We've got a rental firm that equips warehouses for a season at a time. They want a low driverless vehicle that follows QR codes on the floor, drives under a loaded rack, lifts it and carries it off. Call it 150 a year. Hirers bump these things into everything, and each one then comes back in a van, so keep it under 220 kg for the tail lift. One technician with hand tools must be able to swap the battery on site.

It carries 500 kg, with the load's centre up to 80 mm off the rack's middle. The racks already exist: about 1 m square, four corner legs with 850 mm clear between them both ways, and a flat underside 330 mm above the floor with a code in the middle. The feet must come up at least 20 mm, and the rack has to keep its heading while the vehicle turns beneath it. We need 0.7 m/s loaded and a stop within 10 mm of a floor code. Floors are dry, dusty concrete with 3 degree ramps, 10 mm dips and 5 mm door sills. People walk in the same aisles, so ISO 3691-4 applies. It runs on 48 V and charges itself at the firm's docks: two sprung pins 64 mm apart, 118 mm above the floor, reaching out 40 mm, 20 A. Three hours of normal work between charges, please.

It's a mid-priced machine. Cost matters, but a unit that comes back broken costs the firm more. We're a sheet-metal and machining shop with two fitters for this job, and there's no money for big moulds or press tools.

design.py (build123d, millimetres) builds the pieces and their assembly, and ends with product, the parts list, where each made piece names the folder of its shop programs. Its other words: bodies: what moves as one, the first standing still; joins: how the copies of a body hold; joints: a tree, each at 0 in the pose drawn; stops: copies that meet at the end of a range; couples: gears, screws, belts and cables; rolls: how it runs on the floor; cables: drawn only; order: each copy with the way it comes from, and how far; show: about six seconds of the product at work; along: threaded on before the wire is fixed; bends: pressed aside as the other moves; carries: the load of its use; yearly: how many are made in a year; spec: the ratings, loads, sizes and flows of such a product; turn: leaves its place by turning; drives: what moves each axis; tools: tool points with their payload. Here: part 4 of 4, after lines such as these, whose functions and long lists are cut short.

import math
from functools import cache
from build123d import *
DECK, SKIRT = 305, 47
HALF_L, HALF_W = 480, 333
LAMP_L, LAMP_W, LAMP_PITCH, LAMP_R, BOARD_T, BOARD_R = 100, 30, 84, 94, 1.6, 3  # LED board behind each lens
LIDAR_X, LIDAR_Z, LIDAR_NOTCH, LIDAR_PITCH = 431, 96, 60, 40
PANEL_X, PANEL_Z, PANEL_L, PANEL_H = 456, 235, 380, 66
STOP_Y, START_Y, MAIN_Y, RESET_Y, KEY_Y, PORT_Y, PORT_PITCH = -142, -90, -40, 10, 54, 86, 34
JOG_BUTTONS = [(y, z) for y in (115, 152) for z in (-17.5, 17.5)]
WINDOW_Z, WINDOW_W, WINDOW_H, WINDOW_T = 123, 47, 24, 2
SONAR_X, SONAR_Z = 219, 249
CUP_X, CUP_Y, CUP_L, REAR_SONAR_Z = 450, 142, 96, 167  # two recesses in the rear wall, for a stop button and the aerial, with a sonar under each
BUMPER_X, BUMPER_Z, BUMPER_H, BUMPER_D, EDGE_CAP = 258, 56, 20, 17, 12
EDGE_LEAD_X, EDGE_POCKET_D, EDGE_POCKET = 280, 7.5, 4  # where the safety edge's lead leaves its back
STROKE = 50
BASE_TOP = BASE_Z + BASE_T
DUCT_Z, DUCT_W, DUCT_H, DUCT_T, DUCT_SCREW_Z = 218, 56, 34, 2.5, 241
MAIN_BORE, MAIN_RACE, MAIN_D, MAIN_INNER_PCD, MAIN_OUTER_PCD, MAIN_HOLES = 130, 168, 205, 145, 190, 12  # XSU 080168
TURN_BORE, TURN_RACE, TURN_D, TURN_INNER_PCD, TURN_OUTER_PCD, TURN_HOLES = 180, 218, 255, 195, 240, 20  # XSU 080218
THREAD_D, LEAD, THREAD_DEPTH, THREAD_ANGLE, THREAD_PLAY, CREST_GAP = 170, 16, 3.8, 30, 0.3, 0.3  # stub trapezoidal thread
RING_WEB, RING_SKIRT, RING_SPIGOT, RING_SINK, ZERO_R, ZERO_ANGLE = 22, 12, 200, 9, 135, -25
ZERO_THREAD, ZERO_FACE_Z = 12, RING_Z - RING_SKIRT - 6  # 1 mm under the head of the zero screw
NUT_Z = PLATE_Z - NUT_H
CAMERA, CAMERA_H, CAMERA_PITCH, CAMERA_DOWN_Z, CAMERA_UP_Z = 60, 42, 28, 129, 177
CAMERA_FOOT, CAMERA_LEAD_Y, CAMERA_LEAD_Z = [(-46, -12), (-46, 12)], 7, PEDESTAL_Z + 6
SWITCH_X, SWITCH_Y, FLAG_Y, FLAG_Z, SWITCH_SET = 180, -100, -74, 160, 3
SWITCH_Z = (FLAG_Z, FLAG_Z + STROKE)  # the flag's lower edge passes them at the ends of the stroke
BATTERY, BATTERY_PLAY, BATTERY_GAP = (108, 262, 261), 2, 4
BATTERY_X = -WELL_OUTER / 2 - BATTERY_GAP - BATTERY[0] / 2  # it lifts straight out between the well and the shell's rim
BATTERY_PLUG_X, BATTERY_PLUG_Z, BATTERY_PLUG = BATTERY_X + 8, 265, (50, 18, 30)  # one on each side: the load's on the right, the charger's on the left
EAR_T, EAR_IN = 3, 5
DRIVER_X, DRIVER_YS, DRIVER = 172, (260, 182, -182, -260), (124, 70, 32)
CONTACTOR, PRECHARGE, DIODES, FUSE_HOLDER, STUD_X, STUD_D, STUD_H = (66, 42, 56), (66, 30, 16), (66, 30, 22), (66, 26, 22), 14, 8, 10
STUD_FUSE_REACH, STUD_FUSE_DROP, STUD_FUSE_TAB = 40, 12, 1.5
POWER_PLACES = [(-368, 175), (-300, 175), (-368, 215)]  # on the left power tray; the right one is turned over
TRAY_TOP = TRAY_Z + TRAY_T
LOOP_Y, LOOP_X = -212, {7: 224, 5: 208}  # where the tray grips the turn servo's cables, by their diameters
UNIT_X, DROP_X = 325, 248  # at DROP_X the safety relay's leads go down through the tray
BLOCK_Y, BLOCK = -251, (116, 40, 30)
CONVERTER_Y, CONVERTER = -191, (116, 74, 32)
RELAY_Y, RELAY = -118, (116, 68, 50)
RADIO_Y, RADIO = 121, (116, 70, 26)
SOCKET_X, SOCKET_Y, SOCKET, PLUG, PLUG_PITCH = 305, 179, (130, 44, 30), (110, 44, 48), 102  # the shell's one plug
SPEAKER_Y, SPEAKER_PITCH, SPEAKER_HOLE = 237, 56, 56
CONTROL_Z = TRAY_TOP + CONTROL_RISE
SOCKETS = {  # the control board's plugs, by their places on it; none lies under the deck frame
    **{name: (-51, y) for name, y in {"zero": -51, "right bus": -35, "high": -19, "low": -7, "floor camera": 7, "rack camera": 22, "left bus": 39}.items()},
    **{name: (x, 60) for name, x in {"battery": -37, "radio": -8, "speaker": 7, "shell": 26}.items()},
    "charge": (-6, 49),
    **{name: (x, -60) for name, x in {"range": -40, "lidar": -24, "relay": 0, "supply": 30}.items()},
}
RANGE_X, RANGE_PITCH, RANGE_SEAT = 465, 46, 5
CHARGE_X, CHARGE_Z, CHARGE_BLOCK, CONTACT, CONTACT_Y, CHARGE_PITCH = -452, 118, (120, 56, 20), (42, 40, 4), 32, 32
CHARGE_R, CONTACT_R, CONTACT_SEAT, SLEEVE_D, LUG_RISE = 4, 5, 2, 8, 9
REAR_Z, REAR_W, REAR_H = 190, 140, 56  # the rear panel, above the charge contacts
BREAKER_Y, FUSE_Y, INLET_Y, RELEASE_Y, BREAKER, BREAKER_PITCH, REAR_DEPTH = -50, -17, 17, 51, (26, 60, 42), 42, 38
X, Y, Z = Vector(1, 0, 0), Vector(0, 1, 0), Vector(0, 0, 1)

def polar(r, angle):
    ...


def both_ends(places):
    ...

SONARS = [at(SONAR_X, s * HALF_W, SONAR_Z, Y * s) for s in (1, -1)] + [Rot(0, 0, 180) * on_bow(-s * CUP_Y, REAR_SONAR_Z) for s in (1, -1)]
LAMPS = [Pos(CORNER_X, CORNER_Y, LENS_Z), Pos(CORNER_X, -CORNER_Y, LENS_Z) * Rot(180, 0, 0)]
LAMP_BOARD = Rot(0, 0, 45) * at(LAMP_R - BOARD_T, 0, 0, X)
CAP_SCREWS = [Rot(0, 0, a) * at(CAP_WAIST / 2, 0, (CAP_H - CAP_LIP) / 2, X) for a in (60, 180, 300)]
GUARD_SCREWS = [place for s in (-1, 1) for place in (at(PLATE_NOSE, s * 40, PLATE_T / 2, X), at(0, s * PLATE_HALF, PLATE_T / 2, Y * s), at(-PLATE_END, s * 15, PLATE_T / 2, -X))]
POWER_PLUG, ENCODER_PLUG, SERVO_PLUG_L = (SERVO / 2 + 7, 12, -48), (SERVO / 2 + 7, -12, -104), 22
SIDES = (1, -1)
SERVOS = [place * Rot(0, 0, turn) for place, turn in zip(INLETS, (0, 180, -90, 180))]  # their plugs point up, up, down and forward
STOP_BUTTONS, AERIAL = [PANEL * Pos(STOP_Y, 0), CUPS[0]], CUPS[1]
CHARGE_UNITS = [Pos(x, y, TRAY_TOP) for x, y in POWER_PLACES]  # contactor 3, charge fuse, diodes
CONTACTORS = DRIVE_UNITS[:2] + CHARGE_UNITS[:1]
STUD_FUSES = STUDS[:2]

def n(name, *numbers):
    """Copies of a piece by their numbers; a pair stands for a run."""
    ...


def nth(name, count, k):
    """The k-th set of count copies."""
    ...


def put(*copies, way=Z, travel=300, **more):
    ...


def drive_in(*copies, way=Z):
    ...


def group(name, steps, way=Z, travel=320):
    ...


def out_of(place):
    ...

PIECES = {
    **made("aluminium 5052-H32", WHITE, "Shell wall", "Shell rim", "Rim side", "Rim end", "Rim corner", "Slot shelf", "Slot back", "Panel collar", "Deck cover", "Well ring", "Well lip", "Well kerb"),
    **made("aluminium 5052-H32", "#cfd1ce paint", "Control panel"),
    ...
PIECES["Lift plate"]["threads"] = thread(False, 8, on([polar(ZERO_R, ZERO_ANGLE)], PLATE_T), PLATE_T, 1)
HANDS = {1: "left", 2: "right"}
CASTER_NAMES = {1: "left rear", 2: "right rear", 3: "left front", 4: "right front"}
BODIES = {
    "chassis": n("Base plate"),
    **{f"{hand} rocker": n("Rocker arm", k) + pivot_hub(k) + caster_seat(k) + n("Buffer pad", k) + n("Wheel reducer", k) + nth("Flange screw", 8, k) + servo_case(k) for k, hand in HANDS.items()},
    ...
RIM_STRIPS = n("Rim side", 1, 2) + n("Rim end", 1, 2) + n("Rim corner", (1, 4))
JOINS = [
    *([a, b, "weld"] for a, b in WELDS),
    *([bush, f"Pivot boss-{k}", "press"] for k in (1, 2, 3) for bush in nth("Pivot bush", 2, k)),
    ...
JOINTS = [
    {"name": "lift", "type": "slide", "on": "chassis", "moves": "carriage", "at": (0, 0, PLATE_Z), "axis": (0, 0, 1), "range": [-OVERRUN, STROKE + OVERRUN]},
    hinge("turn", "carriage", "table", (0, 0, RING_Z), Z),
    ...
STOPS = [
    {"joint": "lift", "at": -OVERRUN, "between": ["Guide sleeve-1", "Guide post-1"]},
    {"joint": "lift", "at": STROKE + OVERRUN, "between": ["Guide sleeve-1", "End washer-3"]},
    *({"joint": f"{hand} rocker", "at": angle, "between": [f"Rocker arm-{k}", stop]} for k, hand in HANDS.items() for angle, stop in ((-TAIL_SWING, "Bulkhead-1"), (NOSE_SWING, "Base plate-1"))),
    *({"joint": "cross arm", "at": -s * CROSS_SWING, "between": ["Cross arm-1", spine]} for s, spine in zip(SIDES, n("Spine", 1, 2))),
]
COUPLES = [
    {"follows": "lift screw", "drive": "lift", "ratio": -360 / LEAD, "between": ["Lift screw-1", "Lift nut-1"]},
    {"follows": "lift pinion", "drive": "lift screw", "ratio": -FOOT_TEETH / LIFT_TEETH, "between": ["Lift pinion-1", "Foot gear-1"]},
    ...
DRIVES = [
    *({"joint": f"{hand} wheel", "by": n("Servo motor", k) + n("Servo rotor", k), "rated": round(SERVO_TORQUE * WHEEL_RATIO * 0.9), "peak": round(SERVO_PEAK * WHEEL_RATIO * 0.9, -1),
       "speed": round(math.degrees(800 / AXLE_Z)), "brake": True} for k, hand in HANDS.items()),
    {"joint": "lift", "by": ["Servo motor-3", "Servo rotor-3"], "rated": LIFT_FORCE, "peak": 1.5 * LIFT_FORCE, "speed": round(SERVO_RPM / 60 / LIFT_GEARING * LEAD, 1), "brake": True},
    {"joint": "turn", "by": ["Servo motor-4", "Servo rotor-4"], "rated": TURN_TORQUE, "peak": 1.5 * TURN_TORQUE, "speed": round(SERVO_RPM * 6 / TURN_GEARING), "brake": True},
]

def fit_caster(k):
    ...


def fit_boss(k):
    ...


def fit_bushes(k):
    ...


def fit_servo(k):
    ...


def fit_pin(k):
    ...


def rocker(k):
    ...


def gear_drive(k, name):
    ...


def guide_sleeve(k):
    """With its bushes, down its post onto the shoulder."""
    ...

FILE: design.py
def mounted(copies, nuts, way):
    """Panel parts from outside, their nuts from inside."""
    return [put(copies, way=way, travel=70), put(nuts, way=-way, travel=50)]


LAMP_WAYS = [-out_of(place * LAMP_BOARD) for place in both_ends(LAMPS)]
# Frame, arms, shell and well are welded, machined and coated before anything is fitted to them; posts and buffers go on the bare frame.
# The shell comes down with its loom in the deck frame's gap. The battery goes in last, and comes out with only the cover and its strap off.
# The sleeves settle on their posts before their screws are tightened from above. Every screw that goes into metal takes medium
# threadlocker, and the screw, gears and pivots take lithium grease; neither is a piece or a step here
ORDER = [
    put(n("Base plate")), put(n("Spine", 1, 2)), put(n("Bulkhead")), put(n("Battery rib", 1, 2), n("Cross member", 1, 2), n("Bumper beam", 1, 2)), put(n("Pivot lug", (1, 4)), n("Skirt rib", (1, 4))),
    put(n("Dowel", 1, 2), n("Deck post", (1, 4)), n("Rocker buffer", 1, 2)), drive_in(n("Post screw", (1, 8)), n("Buffer screw", 1, 2), way=-Z),
    *(step for k, hand in HANDS.items() for step in group(f"{hand} rocker", rocker(k)) + fit_pin(k)),
    *group("cross arm", [put(n("Cross arm")), fit_boss(3), put(n("Caster pad", 3, 4), way=-Z, travel=80), *fit_bushes(3), *fit_caster(3), *fit_caster(4)]), *fit_pin(3),
    *group("lift base", [
        put(n("Lift base")), put(n("Guide post", (1, 4))), drive_in(n("Guide post screw", (1, 16)), way=-Z),
        *group("cameras", [put(n("Camera bracket")), put(n("Code camera", 1, 2), way=X, travel=60), drive_in(n("Camera screw", (1, 4)), way=-X)]), put(n("Camera screw", 5, 6)),
        put(n("Pedestal")), put(n("Main bearing inner"), n("Main bearing outer")), put(n("Main bearing screw", (1, MAIN_HOLES))),
        *group("screw", [put(n("Foot gear")), put(n("Lift screw")), drive_in(n("Foot screw", (1, 8)), way=-Z), put(n("Grease nipple", 1), way=Y, travel=20)]),
        put(n("Foot gear screw", (1, MAIN_HOLES))), put(n("Motor cheek", 1, 2)), put(n("Grease nipple", 2), way=-Y, travel=20), *group("lift drive", [put(n("Motor plate")), *gear_drive(1, "Lift pinion")]), put(n("Cheek screw", (1, 4)))]),
    put(n("Lift base screw", (1, 8))), put(n("Hood standoff", (1, 4))),
    *group("hood", [put(n("Gear hood")), put(n("Grommet", 1, 2), way=X, travel=20)]), put(n("Hood screw", (1, 4))),
    put(n("Lift nut"), travel=128, lead=LEAD, at=(0, 0, NUT_Z)), *fit_servo(3),
    *group("limit switches", [put(n("Switch bracket")), put(n("Proximity switch", 1, 2), way=-Y, travel=50), put(n("Switch nut", 1, 3), way=Y, travel=40), put(n("Switch nut", 2, 4), way=-Y, travel=40)]),
    put(n("Bracket screw", 5, 6)),
    put(n("Servo driver", (1, 4))), put(n("Power unit screw", (1, 8))),
    *(step for k in range(1, 5) for step in guide_sleeve(k)),
    *group("carriage", [
        put(n("Lift plate")), put(n("Lift flag"), way=-Z, travel=60), drive_in(n("Flag screw", 1, 2), way=-Z),
        put(n("Proximity switch", 3), way=-Z, travel=50), put(n("Switch nut", 5), way=-Z, travel=30),
        *gear_drive(2, "Turn pinion"), put(n("Table guard")), *(drive_in([c], way=out_of(p)) for c, p in zip(n("Guard screw", (1, 6)), GUARD_SCREWS))]),
    put(n("Turn bearing inner"), n("Turn bearing outer")), put(n("Nut screw", (1, TURN_HOLES))), put(n("Sleeve screw", (1, 16))), *fit_servo(4),
    put(n("End washer", (3, 6))), drive_in(n("End screw", (3, 6))),
    *group("cap", [put(n("Screw cap")), put(n("Cap wiper"), travel=20)]), *(put([c], way=out_of(p), travel=20) for c, p in zip(n("Cap set screw", (1, 3)), CAP_SCREWS)),
    *group("ring gear", [put(n("Ring gear")), drive_in(n("Zero screw"), way=-Z)]), drive_in(n("Ring gear screw", (1, TURN_HOLES))),
    *group("lidar", [put(n("Lidar bracket")), put(n("Lidar")), put(n("Lidar screw", 1, 2), way=-Z, travel=30), put(n("Range sensor"), way=X, travel=30), drive_in(n("Range sensor screw", 1, 2), way=X)]),
    *group("charge contacts", [put(n("Charge block")), put(n("Charge contact", 1, 2), way=-X, travel=30), drive_in(n("Contact screw", 1, 2), way=-X),
                               *(drive_in(n(name, 1, 2), way=X) for name in ("Contact sleeve", "Contact lug", "Contact nut")),
                               put(n("Charge bracket"), way=X, travel=40), drive_in(n("Charge block screw", 1, 2), way=X)]),
    put(n("Bracket screw", (1, 4))), put(n("Main breaker"), way=X, travel=40), drive_in(n("Breaker screw", 1, 2), way=-X),
    *mounted(n("Logic fuse") + n("Charge inlet") + n("Brake release"), n("Large panel nut", 8, 9) + n("Small panel nut", 5), -X), put(n("Tray standoff", (1, 10))),
    *group("charge tray", [put(n("Power tray", 1)), put(n("Contactor", 3), n("Charge fuse"), n("Diode module")), put(n("Power unit screw", (9, 14))), drive_in(n("Stud nut", 5, 6))]),
    *group("drive tray", [put(n("Power tray", 2)), put(n("Contactor", 1, 2), n("Precharge resistor")), put(n("Power unit screw", (15, 20))),
                          put(n("Precharge fuse", 1, 2)), drive_in(n("Stud nut", (1, 4)))]),
    *group("electronics", [put(n("Electronics tray")), put(n("Terminal block")), put(n("Feed fuse", 1, 2)),
                           put(n("Converter"), n("Safety relay"), n("Radio"), n("Shell socket"), n("Speaker"), n("Board standoff", (1, 4))),
                           put(n("Tray unit screw", (1, 14))), put(n("Control board"), n("Motor lead grommet"), n("Encoder lead grommet")), drive_in(n("Board screw", (1, 4)))]),
    put(n("Tray screw", (1, 9)), n("Frame standoff")),
    put(n("Cable duct", 1, 2)),
    drive_in(n("Duct screw", 1, 2), way=Y), drive_in(n("Duct screw", 3, 4), way=-Y), put(n("Duct nut", 1, 2), way=-Y, travel=25), put(n("Duct nut", 3, 4), way=Y, travel=25),
    *group("deck", [put(n("Well ring")), put(n("Well lip"), n("Well kerb")), put(n("Well standoff", (1, 4)), way=-Z, travel=20),
                    put(n("Deck frame")), put(n("Strap nut", 1, 2), way=-Z, travel=20), drive_in(n("Well screw", (1, 4)))]),
    drive_in(n("Frame screw", (1, 4)), n("Frame standoff screw")),
    *group("shell", [
        put(n("Shell wall")), *group("slot", [put(n("Slot shelf", 1)), put(n("Slot back", 1, 2)), put(n("Slot shelf", 2))], -X, 100),
        put(n("Panel collar"), way=-X, travel=60), put(n("Control panel"), way=-X, travel=60),
        put(n("Rear collar", 1, 2), way=X, travel=60), put(n("Rear plate", 1, 2), way=X, travel=60), put(RIM_STRIPS[:4]), put(RIM_STRIPS[4:]), put(n("Shell rim")),
        *(put(n(name, k), way=way, travel=200) for k, way in enumerate(LAMP_WAYS, 1) for name in ("Lamp lens", "Lamp board")),
        *(put(nth("Lamp screw", 2, k), way=way, travel=200) for k, way in enumerate(LAMP_WAYS, 1)),
        put(n("Sensor window"), way=-X, travel=160), put(n("Service port"), way=X, travel=70), *mounted(n("Port screw", 1, 2), n("Port nut", 1, 2), X),
        *(put(*map(n, parts), way=X, travel=70) for parts in (("Stop switch", "Stop mushroom"), ("Start switch", "Start bezel", "Start cap"), ("Main switch", "Main bezel", "Main knob"), ("Key switch", "Keys"))),
        *mounted(n("Reset button") + n("Jog button", (1, 4)), n("Large panel nut", (1, 5)) + n("Small panel nut", (1, 4)), X),
        *mounted(n("Sonar", 1), n("Large panel nut", 6), Y), *mounted(n("Sonar", 2), n("Large panel nut", 7), -Y), *mounted(n("Stop switch", 2) + n("Stop mushroom", 2), n("Large panel nut", 10), -X),
        *mounted(n("Aerial"), n("Large panel nut", 11), -X), *(step for k in (3, 4) for step in mounted(n("Sonar", k), n("Large panel nut", k + 9), out_of(SONARS[k - 1]))),
        *(put(n("Safety edge", k), way=X * s, travel=240) for k, s in ((1, 1), (2, -1))), put(n("Grommet", 3, 4), way=Y, travel=20),
        put(n("Edge cap", 1, 4), way=Y, travel=30), put(n("Edge cap", 2, 3), way=-Y, travel=30)]),
    put(n("Shell plug"), travel=120), put(n("Plug screw", 1, 2), travel=120),
    put(n("Table disc")), drive_in(n("Disc screw", (1, 8)), n("Table bolt", (1, 4))), drive_in(n("Deck screw", (1, 8))),
    put(n("Battery")), *group("strap", [put(n("Battery strap")), put(n("Battery cushion", 1, 2), way=-Z)]), drive_in(n("Strap screw", 1, 2)),
    put(n("Deck cover")), drive_in(n("Deck screw", (9, 18))),
]


# Cables. In a route, _ keeps the coordinate of the point before.
# Ties hold the runs to the ducts, the tray and the reducers; ties, plugs and most lugs aren't drawn

_ = None
RED, DARK, ORANGE, GREEN, GREY, YELLOW = "red rubber", "black rubber", "orange rubber", "green rubber", "grey rubber", "yellow rubber"


def tied(body, d, route):
    """A route on one body, its corners rounded to 3.2 diameters."""
    corners = []
    for point in route:
        corners.append(Vector(*(tuple(corners[-1])[k] if v is None else v for k, v in enumerate(point))))
    ways = [(b - a).normalized() for a, b in zip(corners, corners[1:])]
    marks = [(corners[0], ways[0])]
    for corner, before, after in zip(corners[1:], ways, ways[1:]):
        reach = 3.2 * d * math.tan(math.radians(before.get_angle(after)) / 2)
        marks += [(corner - before * reach, before), (corner + after * reach, after)]
    return [[body, [round(v, 2) for v in point], [round(v, 3) for v in way]] for point, way in [*marks, (corners[-1], ways[-1])]]


def cable(d, finish, *route, moving=None):
    """moving: a body and the route on it; a free loop leads from there to the route on the chassis."""
    return {"d": d, "finish": finish, "through": (tied(moving[0], d, moving[1:]) if moving else []) + tied("chassis", d, route)}


def arch(start, end, z):
    return [start, (_, _, z), (*end[:2], z), end]


def to_board(name, z, dx=0):
    """Over a socket of the control board at this height, and down into it."""
    x, y = SOCKETS[name]
    return [(UNIT_X + x + dx, y, z), (_, _, CONTROL_Z + BOARD_T + 1)]


def in_line(name):
    """In line with a socket on the board's side, or on its front or rear edge."""
    x, y = SOCKETS[name]
    return (UNIT_X + x, _, _) if abs(y) > abs(x) + 10 else (_, y, _)


def plug(k, place, along=0):
    """On a servo's plug, or so far from it toward the reducer."""
    return tuple((SERVOS[k - 1] * Pos(*place) * Pos(0, 0, along)).position)


def inward(place, *depths):
    """Points behind a part on the shell."""
    return [tuple((place * Pos(0, 0, -depth)).position) for depth in depths]


def lamp(k):
    return inward(both_ends(LAMPS)[k - 1] * LAMP_BOARD, 1, 12)


def behind(y, depth, z=0):
    """The terminals of a control on the panel."""
    return PANEL_X - depth, y, PANEL_Z + z


def stud(k, side, dx=0, dy=0):
    """Where a lug leaves the front (1) or rear (-1) stud of a contactor."""
    x, y, z = CONTACTORS[k - 1].position
    return x + side * STUD_X + dx * STUD_D / 2, y + dy * STUD_D / 2, z + CONTACTOR[2] + STUD_H - 1


def coil(k):
    return tuple((CONTACTORS[k - 1] * Pos(0, 17, CONTACTOR[2] + 3)).position)


def rear(y, dz=0):
    """The terminals of a part on the rear panel."""
    return CHARGE_X + REAR_DEPTH, y, REAR_Z + dz


def terminal(k, side, dy=0):
    """A terminal of the charge fuse (1) or the diodes (2)."""
    return tuple((CHARGE_UNITS[k] * Pos(side * STUD_X, dy, DIODES[2] + 4)).position)


def battery_plug(side, dx=0, dz=0):
    """On the outer face of the battery's left (1) or right (-1) plug."""
    return BATTERY_PLUG_X + dx, side * (BATTERY[1] / 2 + BATTERY_PLUG[1]), BATTERY_PLUG_Z + dz


def to_battery_back(side, x, dz=0):
    """Along the battery's back, round its corner and into the rear face of a plug."""
    return [(x, side * (BATTERY[1] + BATTERY_PLUG[1]) / 2, BATTERY_PLUG_Z + dz), (BATTERY_PLUG_X - BATTERY_PLUG[0] / 2, _, _)]


def through_gap(y):
    """Along the back of the panel, through the deck frame's gap and into the front of the shell plug."""
    return [(_, SOCKET_Y + y, _), (SOCKET_X + PLUG[0] / 2 - 10, _, _)]


def round_front(side, k):
    """In the k-th lane across the front, through the deck frame's gap and into the top of the shell plug."""
    y = SOCKET_Y + 10 * side
    return [(LOOM_X, y, _), (SOCKET_X + 35 - 12 * k, _, _), (_, _, PLUG_TOP)]


def along_side(side, k, x):
    """Up into the k-th lane, along the left (1) or right (-1) wall from x and round the front corner."""
    return [(_, _, LANES[k]), (x, side * WALL_LANE, _), (LOOM_CORNER[0], _, _), (LOOM_X, side * LOOM_CORNER[1], _), *round_front(side, k)]


def round_back(side, k):
    """Round a rear corner into the k-th lane."""
    return [(-LOOM_X - 4, side * (LOOM_CORNER[1] - 4), LANES[k]), *along_side(side, k, -LOOM_CORNER[0])[1:]]


def to_relay_top(x):
    """Out of the right duct, over the converter and down into the safety relay."""
    return [(232, _, _), (x, _, 246), (_, RELAY_Y - 24, _), (_, _, RELAY_TOP)]


DRIVER_TOP, MOTOR_X, SUPPLY_X, BUS_X = BASE_TOP + DRIVER[2] + 10, DRIVER_X - 40, DRIVER_X + 37, DRIVER_X + 44
STUD_TOP, BREAKER_X, RELEASE_X = TRAY_TOP + BLOCK[2] + 4, CHARGE_X + BREAKER[2] + 7, BATTERY_X - BATTERY[0] / 2 - 12
THICK_Z, THIN_Z, RISER_X, FRONT_RISER_X, UNDER_Z, OVER_Z = DUCT_Z + 6.5, DUCT_Z + 5, 228, 407, 120, 214
CONTACT_END_X, CONVERTER_TOP, RELAY_TOP = CHARGE_X + 12, TRAY_TOP + CONVERTER[2] + 8, TRAY_TOP + RELAY[2]
UNIT_BACK, UNIT_FRONT = UNIT_X - RELAY[0] / 2 + 2 * EAR_IN, UNIT_X + RELAY[0] / 2 - 2 * EAR_IN
SOCKET_BACK, SOCKET_FRONT, PLUG_TOP = SOCKET_X - PLUG[0] / 2, SOCKET_X + PLUG[0] / 2, TRAY_TOP + SOCKET[2] + PLUG[2]
WALL_LANE, LOOM_X, LOOM_CORNER, LANES = HALF_W - 10, 408, (370, 286), [PLUG_TOP + 10 + 3.6 * k for k in range(7)]

# Rails
#   48 V drives: battery 30 Ah, 60 A breaker and isolator on the rear panel, two contactors in series, terminal block; 16 mm2. Two pairs of 6 mm2, each
#     behind a 30 A fuse in the block, feed two drivers each. Contactor 2 closes first and charges the drivers through 22 ohm across contactor 1, which
#     follows after 0.5 s: 2.5 A at most; each of the resistor's 1 mm2 leads has a 3 A fuse on its stud.
#   48 V logic: from the breaker through the 5 A fuse beside it to the main switch and the converter; 1 mm2. With the isolator off, no load is fed.
#   48 V charge, 20 A, 6 mm2: the rear contacts through contactor 3 and one blocking diode, the inlet through the other; then the 25 A fuse and 16 mm2 to the
#     battery's charge plug. The diodes (12 W, into their tray) keep contacts and inlet dead from the battery and from each other. The board closes contactor 3
#     only when it senses the dock's voltage, and reads its mirror contact. A plug in the inlet opens the pilot loop, and the safety relay then holds the drives off.
#     The inlet needs no logic, so it also charges a flat battery.
#   24 V, 6 A: converter to the safety relay, which feeds the drivers' logic (12 W), the brakes (30 W) and both coils, and to the control board, which
#     feeds sensors, lamps, radio and speaker and makes its own 5 V and 3.3 V. Drivers and encoders stay on through every stop.
# Drives: each servo (10.5 A, 32 A peak) has a driver (15 A, 35 A peak), an orange cable for winding and brake and a green one for the encoder.
#   Driver 1 lift, 2 left wheel, 3 right wheel, 4 turn; the CAN bus runs 1, 2, board, 3, 4. A yellow lead brings each driver its 24 V, its brake supply,
#   its quick-stop signal and two STO channels from the safety relay, and takes the encoder's signal back to it.
# Stops (yellow): the motors brake every stop, at 1.3 m/s2 (45 N m a wheel when laden) or, on sloping floor, 0.5 m/s2, into the battery. The speed monitor watches the ramp. The brakes close at
#   standstill and only hold; they stop the vehicle only if the ramp or the power fails.
#   Protective stop: the scanner's two OSSDs, or a rear sonar while reversing. Contactors stay closed, and the vehicle goes on by itself 2 s after the field is free.
#   Emergency stop: either mushroom, either safety edge or the speed monitor. After the ramp, 1.8 s at most, the relay cuts STO and the brake supply and drops each
#     contactor by a lead of its own, which also reads the mirror contact. Only the reset button closes it again; the board can open it, no more.
#   Fields: the relay picks one from the wheels' encoders. To 0.8 m/s it reaches 1 m past the bumper, against a stop on sloping floor of 0.73 m (0.11 s and 0.64 m). To 0.3 m/s,
#     under racks and at stations, it is 0.2 m long, against 0.12 m, and passes between a rack's legs. In turns on the spot it ends at the swept circle of 546.
#   Edges: of their 16.5 mm, 3 switch and 3.5 stay as crushed rubber, which leaves 10. They act in 0.03 s, without the scanner's 0.08. The monitor holds reverse
#     to 0.07 m/s, which stops in 7 mm even on sloping floor, and turns on the spot, made only on the level, to 18 degrees a second, which stop in 8 mm square to the edge.
#     The relay allows reverse only while the low and high switches both see the lift's flag, as they do with the table down. Nothing hard comes first at the rear.
# Rescue: the key mutes edges and scanner and allows reverse with a rack up, so that the jog buttons back the vehicle off at 0.07 m/s. The brake release on the rear panel holds STO open and lifts
#   the wheels' brakes for pushing; with a flat battery it works from the charge inlet.
# Inputs of the board (grey): code cameras and battery management on RS485; scanner and radio on RS232; low and high switches, whose signals also run on to the safety relay, zero switch, range sensor, side
#   sonars, panel controls and contactor 3's mirror contact as 24 V inputs; the dock's voltage, through 47 kilohm in the lug on contactor 3's stud.
#   Outputs: four lamps, charge contactor, speaker, run permit to the relay. There is no fan.
CABLES = [
    # battery, breaker, contactors and drivers
    cable(7, RED, (BREAKER_X, BREAKER_Y, REAR_Z + BREAKER[1] / 4 + 4), (_, _, BATTERY_PLUG_Z), *to_battery_back(-1, BREAKER_X + 3)),
    cable(7, RED, (BREAKER_X, BREAKER_Y - 4, REAR_Z - BREAKER[1] / 4), (_, -70, _), (-408, -122, stud(1, -1)[2]), (-409, stud(1, -1)[1], _), stud(1, -1, dx=-1)),
    cable(7, RED, stud(1, 1, dx=1), stud(2, -1, dx=-1)),
    *(cable(3, RED, *inward(place * Pos(0, STUD_FUSE_REACH), STUD_FUSE_DROP, CONTACTOR[2] - PRECHARGE[2] - 4)) for place in STUD_FUSES),
    cable(7, RED, stud(2, 1, dy=-1), (_, -265, 238), (-220, _, THICK_Z), (274, _, _), (UNIT_X - 24, BLOCK_Y - 10, STUD_TOP + 3)),
    cable(7, DARK, battery_plug(-1, 5), (_, -274, 245), (-272, _, THICK_Z), (300, _, _), (UNIT_X + 8, BLOCK_Y - 10, STUD_TOP + 3)),
    *(cable(5, finish, (x, BLOCK_Y - BLOCK[1] / 2, TRAY_TOP + 15), (_, -296, _), (_, _, UNDER_Z), (_, y, _), (SUPPLY_X, _, _), (_, _, DRIVER_TOP))
      for finish, x, y in ((DARK, 281, -191), (RED, 287, -185), (RED, 293, 185), (DARK, 299, 191))),
    *(cable(5, finish, *arch((SUPPLY_X, s * (225 - half), DRIVER_TOP), (SUPPLY_X, s * (225 + half), DRIVER_TOP), z)) for s in SIDES for finish, half, z in ((DARK, 21, 93), (RED, 27, 100))),
    # charging
    cable(5, RED, (CONTACT_END_X, CONTACT_Y, CHARGE_Z + LUG_RISE), (-390, _, _), (_, 60, stud(3, -1)[2]), (_, 140, _), stud(3, -1, dy=-1)),
    cable(5, RED, stud(3, 1, dy=1), (_, POWER_PLACES[2][1], _), terminal(2, 1)),
    cable(5, RED, rear(INLET_Y, -5), (-397, _, _), (-402, *terminal(2, -1)[1:]), terminal(2, -1)),
    cable(5, RED, terminal(2, 0, 3), (_, 236, _), (terminal(1, 1)[0], _, _), terminal(1, 1, 3)),
    cable(7, RED, terminal(1, -1), (_, _, BATTERY_PLUG_Z), (_, battery_plug(1)[1], _)),
    cable(5, DARK, (CONTACT_END_X, -CONTACT_Y, CHARGE_Z + LUG_RISE), (-388, _, _), (_, _, BATTERY_PLUG_Z + 7), *to_battery_back(1, -388, 7)),
    cable(5, DARK, rear(INLET_Y, 5), (-397, _, _), (_, _, BATTERY_PLUG_Z - 7), *to_battery_back(1, -397, -7)),

    cable(3, GREY, battery_plug(1, -15, 7), (_, 233, THIN_Z), (232, _, _), (274, _, 231), (_, 213, _), (235, _, _), (_, 95, _), in_line("battery"), *to_board("battery", 231)),
    cable(3, GREY, coil(3), (_, 240, THIN_Z), (232, _, _), (280, _, 236), (_, 210, _), (239, _, _), (_, 100, _), (300, _, _), *to_board("charge", 236)),
    cable(2.5, GREY, stud(3, -1, dy=1), (_, 247, THIN_Z), (232, _, _), (286, _, 241), (_, 207, _), (243, _, _), (_, 105, _), (308, _, _), *to_board("charge", 241, 4)),
    # logic supply
    cable(5, RED, (BREAKER_X, BREAKER_Y + 4, REAR_Z - BREAKER[1] / 4), (_, -33, _), rear(FUSE_Y, -7)),
    cable(3, RED, rear(FUSE_Y, 3), (-404, _, _), (_, _, 214), (_, 255, _), (-310, _, THIN_Z), (286, _, _), (_, 210, 204), (232, _, _), (_, SOCKET_Y + 8, 196), (SOCKET_BACK, _, _)),
    cable(3, RED, (SOCKET_FRONT, SOCKET_Y + 4, 189), (397, _, _), (_, CONVERTER_Y - 18, _), (UNIT_FRONT, _, _)),
    cable(3, DARK, *arch((UNIT_X + 35, CONVERTER_Y - 23, CONVERTER_TOP), (UNIT_X + 8, BLOCK_Y + 10, STUD_TOP), 238)),
    cable(4, DARK, (UNIT_X + 36, CONVERTER_Y + 15, CONVERTER_TOP), (_, _, 256), *to_board("supply", 256)),
    cable(4, DARK, *arch((UNIT_X + 43, CONVERTER_Y + 20, CONVERTER_TOP), (UNIT_X + 43, RELAY_Y - 20, RELAY_TOP), 244)),
    # servos
    *(cable(d, finish, (MOTOR_X, plug(k, place)[1], DRIVER_TOP + 12), (_, _, DRIVER_TOP), moving=(f"{hand} rocker", plug(k, place), (-30, _, _), (10, _, 156)))
      for k, hand in HANDS.items() for d, finish, place in ((7, ORANGE, POWER_PLUG), (5, GREEN, ENCODER_PLUG))),
    *(cable(d, finish, plug(3, place, -SERVO_PLUG_L), plug(3, place, -back), (_, y, 190), (MOTOR_X, _, _), (_, _, DRIVER_TOP))
      for d, finish, place, back, y in ((7, ORANGE, POWER_PLUG, 104, 244), (5, GREEN, ENCODER_PLUG, 40, 234))),
    cable(7, ORANGE, (LOOP_X[7], LOOP_Y, TRAY_TOP + 3), (_, _, 150), (MOTOR_X, -275, _), (_, _, DRIVER_TOP), moving=("carriage", plug(4, POWER_PLUG), plug(4, POWER_PLUG, 70), (218, -30, _))),
    cable(5, GREEN, (LOOP_X[5], LOOP_Y, TRAY_TOP + 3), (_, _, 134), (MOTOR_X, -240, _), (_, _, DRIVER_TOP), moving=("carriage", plug(4, ENCODER_PLUG), plug(4, ENCODER_PLUG, 126), (208, -30, _))),
    *(cable(4, GREY, (BUS_X, s * 156, DRIVER_TOP), (_, _, 94), (238, _, UNDER_Z + 4), (_, s * 80, _), (RISER_X, SOCKETS[name][1], 146), (_, _, OVER_Z), *to_board(name, OVER_Z))
      for s, name in zip(SIDES, ("left bus", "right bus"))),
    *(cable(4, GREY, *arch((BUS_X, s * 206, DRIVER_TOP), (BUS_X, s * 240, DRIVER_TOP), 92)) for s in SIDES),
    # stop circuit
    *(cable(4, YELLOW, (UNIT_BACK, RELAY_Y + dy, 196), (DROP_X - 2, _, _), (_, _, z), (_, y, _), (BUS_X, _, _), (_, _, DRIVER_TOP))
      for dy, y, z in ((-24, -280, 140), (-10, -199, 132), (10, 199, 134), (24, 280, 144))),
    *(cable(4, YELLOW, coil(k), (_, -204, _), (_, y, THIN_Z), *to_relay_top(x)) for k, y, x in ((2, -233, 280), (1, -241, 285))),
    cable(3, YELLOW, (CHARGE_X + 30, RELEASE_Y, REAR_Z), (-410, _, _), (_, _, 148), (_, -10, _), (RELEASE_X, -60, _), (_, -100, 190), (_, -249, _), (-310, _, THIN_Z), *to_relay_top(290)),
    cable(3, YELLOW, rear(INLET_Y - 6), (-404, _, _), (_, _, 160), (RELEASE_X, -22, _), (_, -58, _), (_, -96, 196), (_, -256, _), (-320, _, THIN_Z), *to_relay_top(295)),
    cable(4, YELLOW, (LIDAR_X + 10, -28, 110), (_, RELAY_Y, _), (FRONT_RISER_X, _, _), (_, _, 204), (UNIT_FRONT, _, _)),  # OSSDs
    cable(4, YELLOW, (LIDAR_X + 3, -28, 103), (_, RELAY_Y + 8, _), (FRONT_RISER_X, _, _), (_, _, 198), (UNIT_FRONT, _, _)),  # field selection
    cable(5, YELLOW, (SOCKET_FRONT, SOCKET_Y - 4, 189), (391, _, _), (_, RELAY_Y + 16, _), (UNIT_FRONT, _, _)),
    cable(4, GREY, (UNIT_X, RELAY_Y + RELAY[1] / 2, OVER_Z), *to_board("relay", OVER_Z)),
    # sensors
    *(cable(4, GREY, (CAMERA / 2 + 4, y, z), (50, _, _), (_, _, CAMERA_LEAD_Z), (RISER_X, _, _), (_, SOCKETS[name][1], OVER_Z), *to_board(name, OVER_Z))
      for name, y, z in (("floor camera", -CAMERA_LEAD_Y, CAMERA_DOWN_Z), ("rack camera", CAMERA_LEAD_Y, CAMERA_UP_Z))),
    *(cable(3, GREY, (SWITCH_X, FLAG_Y - 43.5, z), (_, y, _), (_, _, low), (RISER_X, _, _), in_line(name), (_, _, OVER_Z), *to_board(name, OVER_Z))
      for name, z, y, low in (("low", SWITCH_Z[0], -129, 114), ("high", SWITCH_Z[1], -138, 119))),
    cable(3, GREY, *to_board("zero", 228), moving=("carriage", (*polar(ZERO_R, ZERO_ANGLE), ZERO_FACE_Z - 42), (_, _, 202), (190, _, _))),
    cable(4, GREY, (LIDAR_X + 10, -28, 125), (_, -76, _), (FRONT_RISER_X, _, _), (_, _, 226), *to_board("lidar", 226)),
    cable(3, GREY, (RANGE_X + 4, 28, WINDOW_Z), (_, 47, _), (FRONT_RISER_X, _, _), (_, _, 222), *to_board("range", 222)),
    # shell socket, radio and speaker
    cable(5, GREY, (SOCKET_FRONT, SOCKET_Y - 12, 189), (384, _, _), (_, 140, _), (_, 106, 226), in_line("shell"), *to_board("shell", 226)),
    cable(3, DARK, (SOCKET_FRONT, SOCKET_Y - 4, 200), (384, _, _), (_, RADIO_Y + 27, _), (UNIT_FRONT, _, _)),
    cable(5, GREY, (SOCKET_FRONT, SOCKET_Y + 12, 200), (391, _, _), (_, RADIO_Y + 17, _), (UNIT_FRONT, _, _)),
    cable(4, GREY, (UNIT_X - 8, RADIO_Y - 15, TRAY_TOP + RADIO[2]), (_, _, 220), *to_board("radio", 220)),
    cable(3, GREY, (UNIT_X + 22, SPEAKER_Y, TRAY_TOP + 24), (404, _, _), (_, 116, _), (_, 88, 214), in_line("speaker"), *to_board("speaker", 214)),
    # The shell's leads are laced to its wall and panel, all outside the deck frame and above the chassis' own. They come in through the frame's gap
    # to one plug, which comes off with the shell; the last 60 mm hang free, so that it can be pulled.
    *(cable(d, finish, behind(y, depth), (x, _, _), (_, y + 30, z), *through_gap(dy)) for d, finish, y, depth, x, z, dy in (
        (4, YELLOW, STOP_Y, 42, 401, 252, -16), (2.5, GREY, START_Y, 40, 402, 247.5, -16), (3, RED, MAIN_Y - 5, 40, 402, 244, -16), (3, RED, MAIN_Y + 5, 40, 402, 240, -16),
        (3, YELLOW, RESET_Y, 30, 408, 246, -8), (3, YELLOW, KEY_Y, 36, 408, 241, -8), (5, GREY, PORT_Y, 28, 408, PANEL_Z, -8))),
    *(cable(2.5, GREY, behind(y, 30, z), (x, _, _), *through_gap(dy)) for y, z in JOG_BUTTONS for x, dy in [(413, 10) if y == JOG_BUTTONS[0][0] else (417, 16)]),
    *(cable(3, DARK, *lamp(k), (_, _, LANES[0]), *round_front(s, 0)) for k, s in ((1, 1), (2, -1))),
    *(cable(4, YELLOW, (s * EDGE_LEAD_X, -HALF_W - EDGE_POCKET, BUMPER_Z), (_, -316, _), *along_side(-1, k, s * EDGE_LEAD_X + 30)) for s, k in ((1, 1), (-1, 3))),
    *(cable(3, GREY, (SONAR_X, s * (HALF_W - 15.5), SONAR_Z + 9.5), *along_side(s, 2, SONAR_X + 30)) for s in SIDES),
    *(cable(3, DARK, *lamp(k), *along_side(s, 4, 6 - LOOM_CORNER[0])) for k, s in ((4, 1), (3, -1))),
    *(cable(3, GREY, *inward(place, 17, 36), (-432, s * 215, LANES[5]), *round_back(s, 5)) for s, place in zip(SIDES, SONARS[2:])),
    cable(4, YELLOW, (37 - CUP_X, CUP_Y, PANEL_Z + 9.5), (_, _, LANES[6]), *round_back(1, 6)),
    cable(3, DARK, *inward(AERIAL, 18, 30), (_, _, LANES[6]), *round_back(-1, 6)),
]
product = {
    "name": "QR-guided jacking AGV, 500 kg",
    "yearly": 150,
    "pieces": PIECES,
    "bodies": BODIES,
    "joins": JOINS,
    "joints": JOINTS,
    "stops": STOPS,
    "couples": COUPLES,
    "drives": DRIVES,
    # The load's centre stays within 100 mm of the table's axis: the nut then bears all round, and the frame stands level on its three pivots.
    "tools": [{"on": "Table disc-1", "at": (0, 0, DECK), "payload_kg": 500}],
    "carries": [{"on": ["Table disc-1"], "newtons": 4905}],
    "rolls": {"along": [1, 0, 0], "wheels": [[f"{hand} wheel", f"Tyre-{k}"] for k, hand in HANDS.items()] + [[f"{name} caster", f"Caster wheel-{k}"] for k, name in CASTER_NAMES.items()]},
    "bends": [[f"Rocker buffer-{k}", f"Buffer pad-{k}"] for k in HANDS],
    "cables": CABLES,
    "order": ORDER,
    "show": [
        {"light": True, "seconds": 0.3},
        {"move": {"roll": 400}, "seconds": 1.3},
        {"move": {"lift": STROKE}, "seconds": 1.3},
        {"move": {"turn": 180}, "seconds": 1.6},
        {"move": {"roll": 800}, "seconds": 1.3},
        {"move": {"lift": 0}, "seconds": 1.2},
    ],
    "spec": {"size": [1000, 690, None], "grams": 196000, "volts": 48, "watts": 900},
}
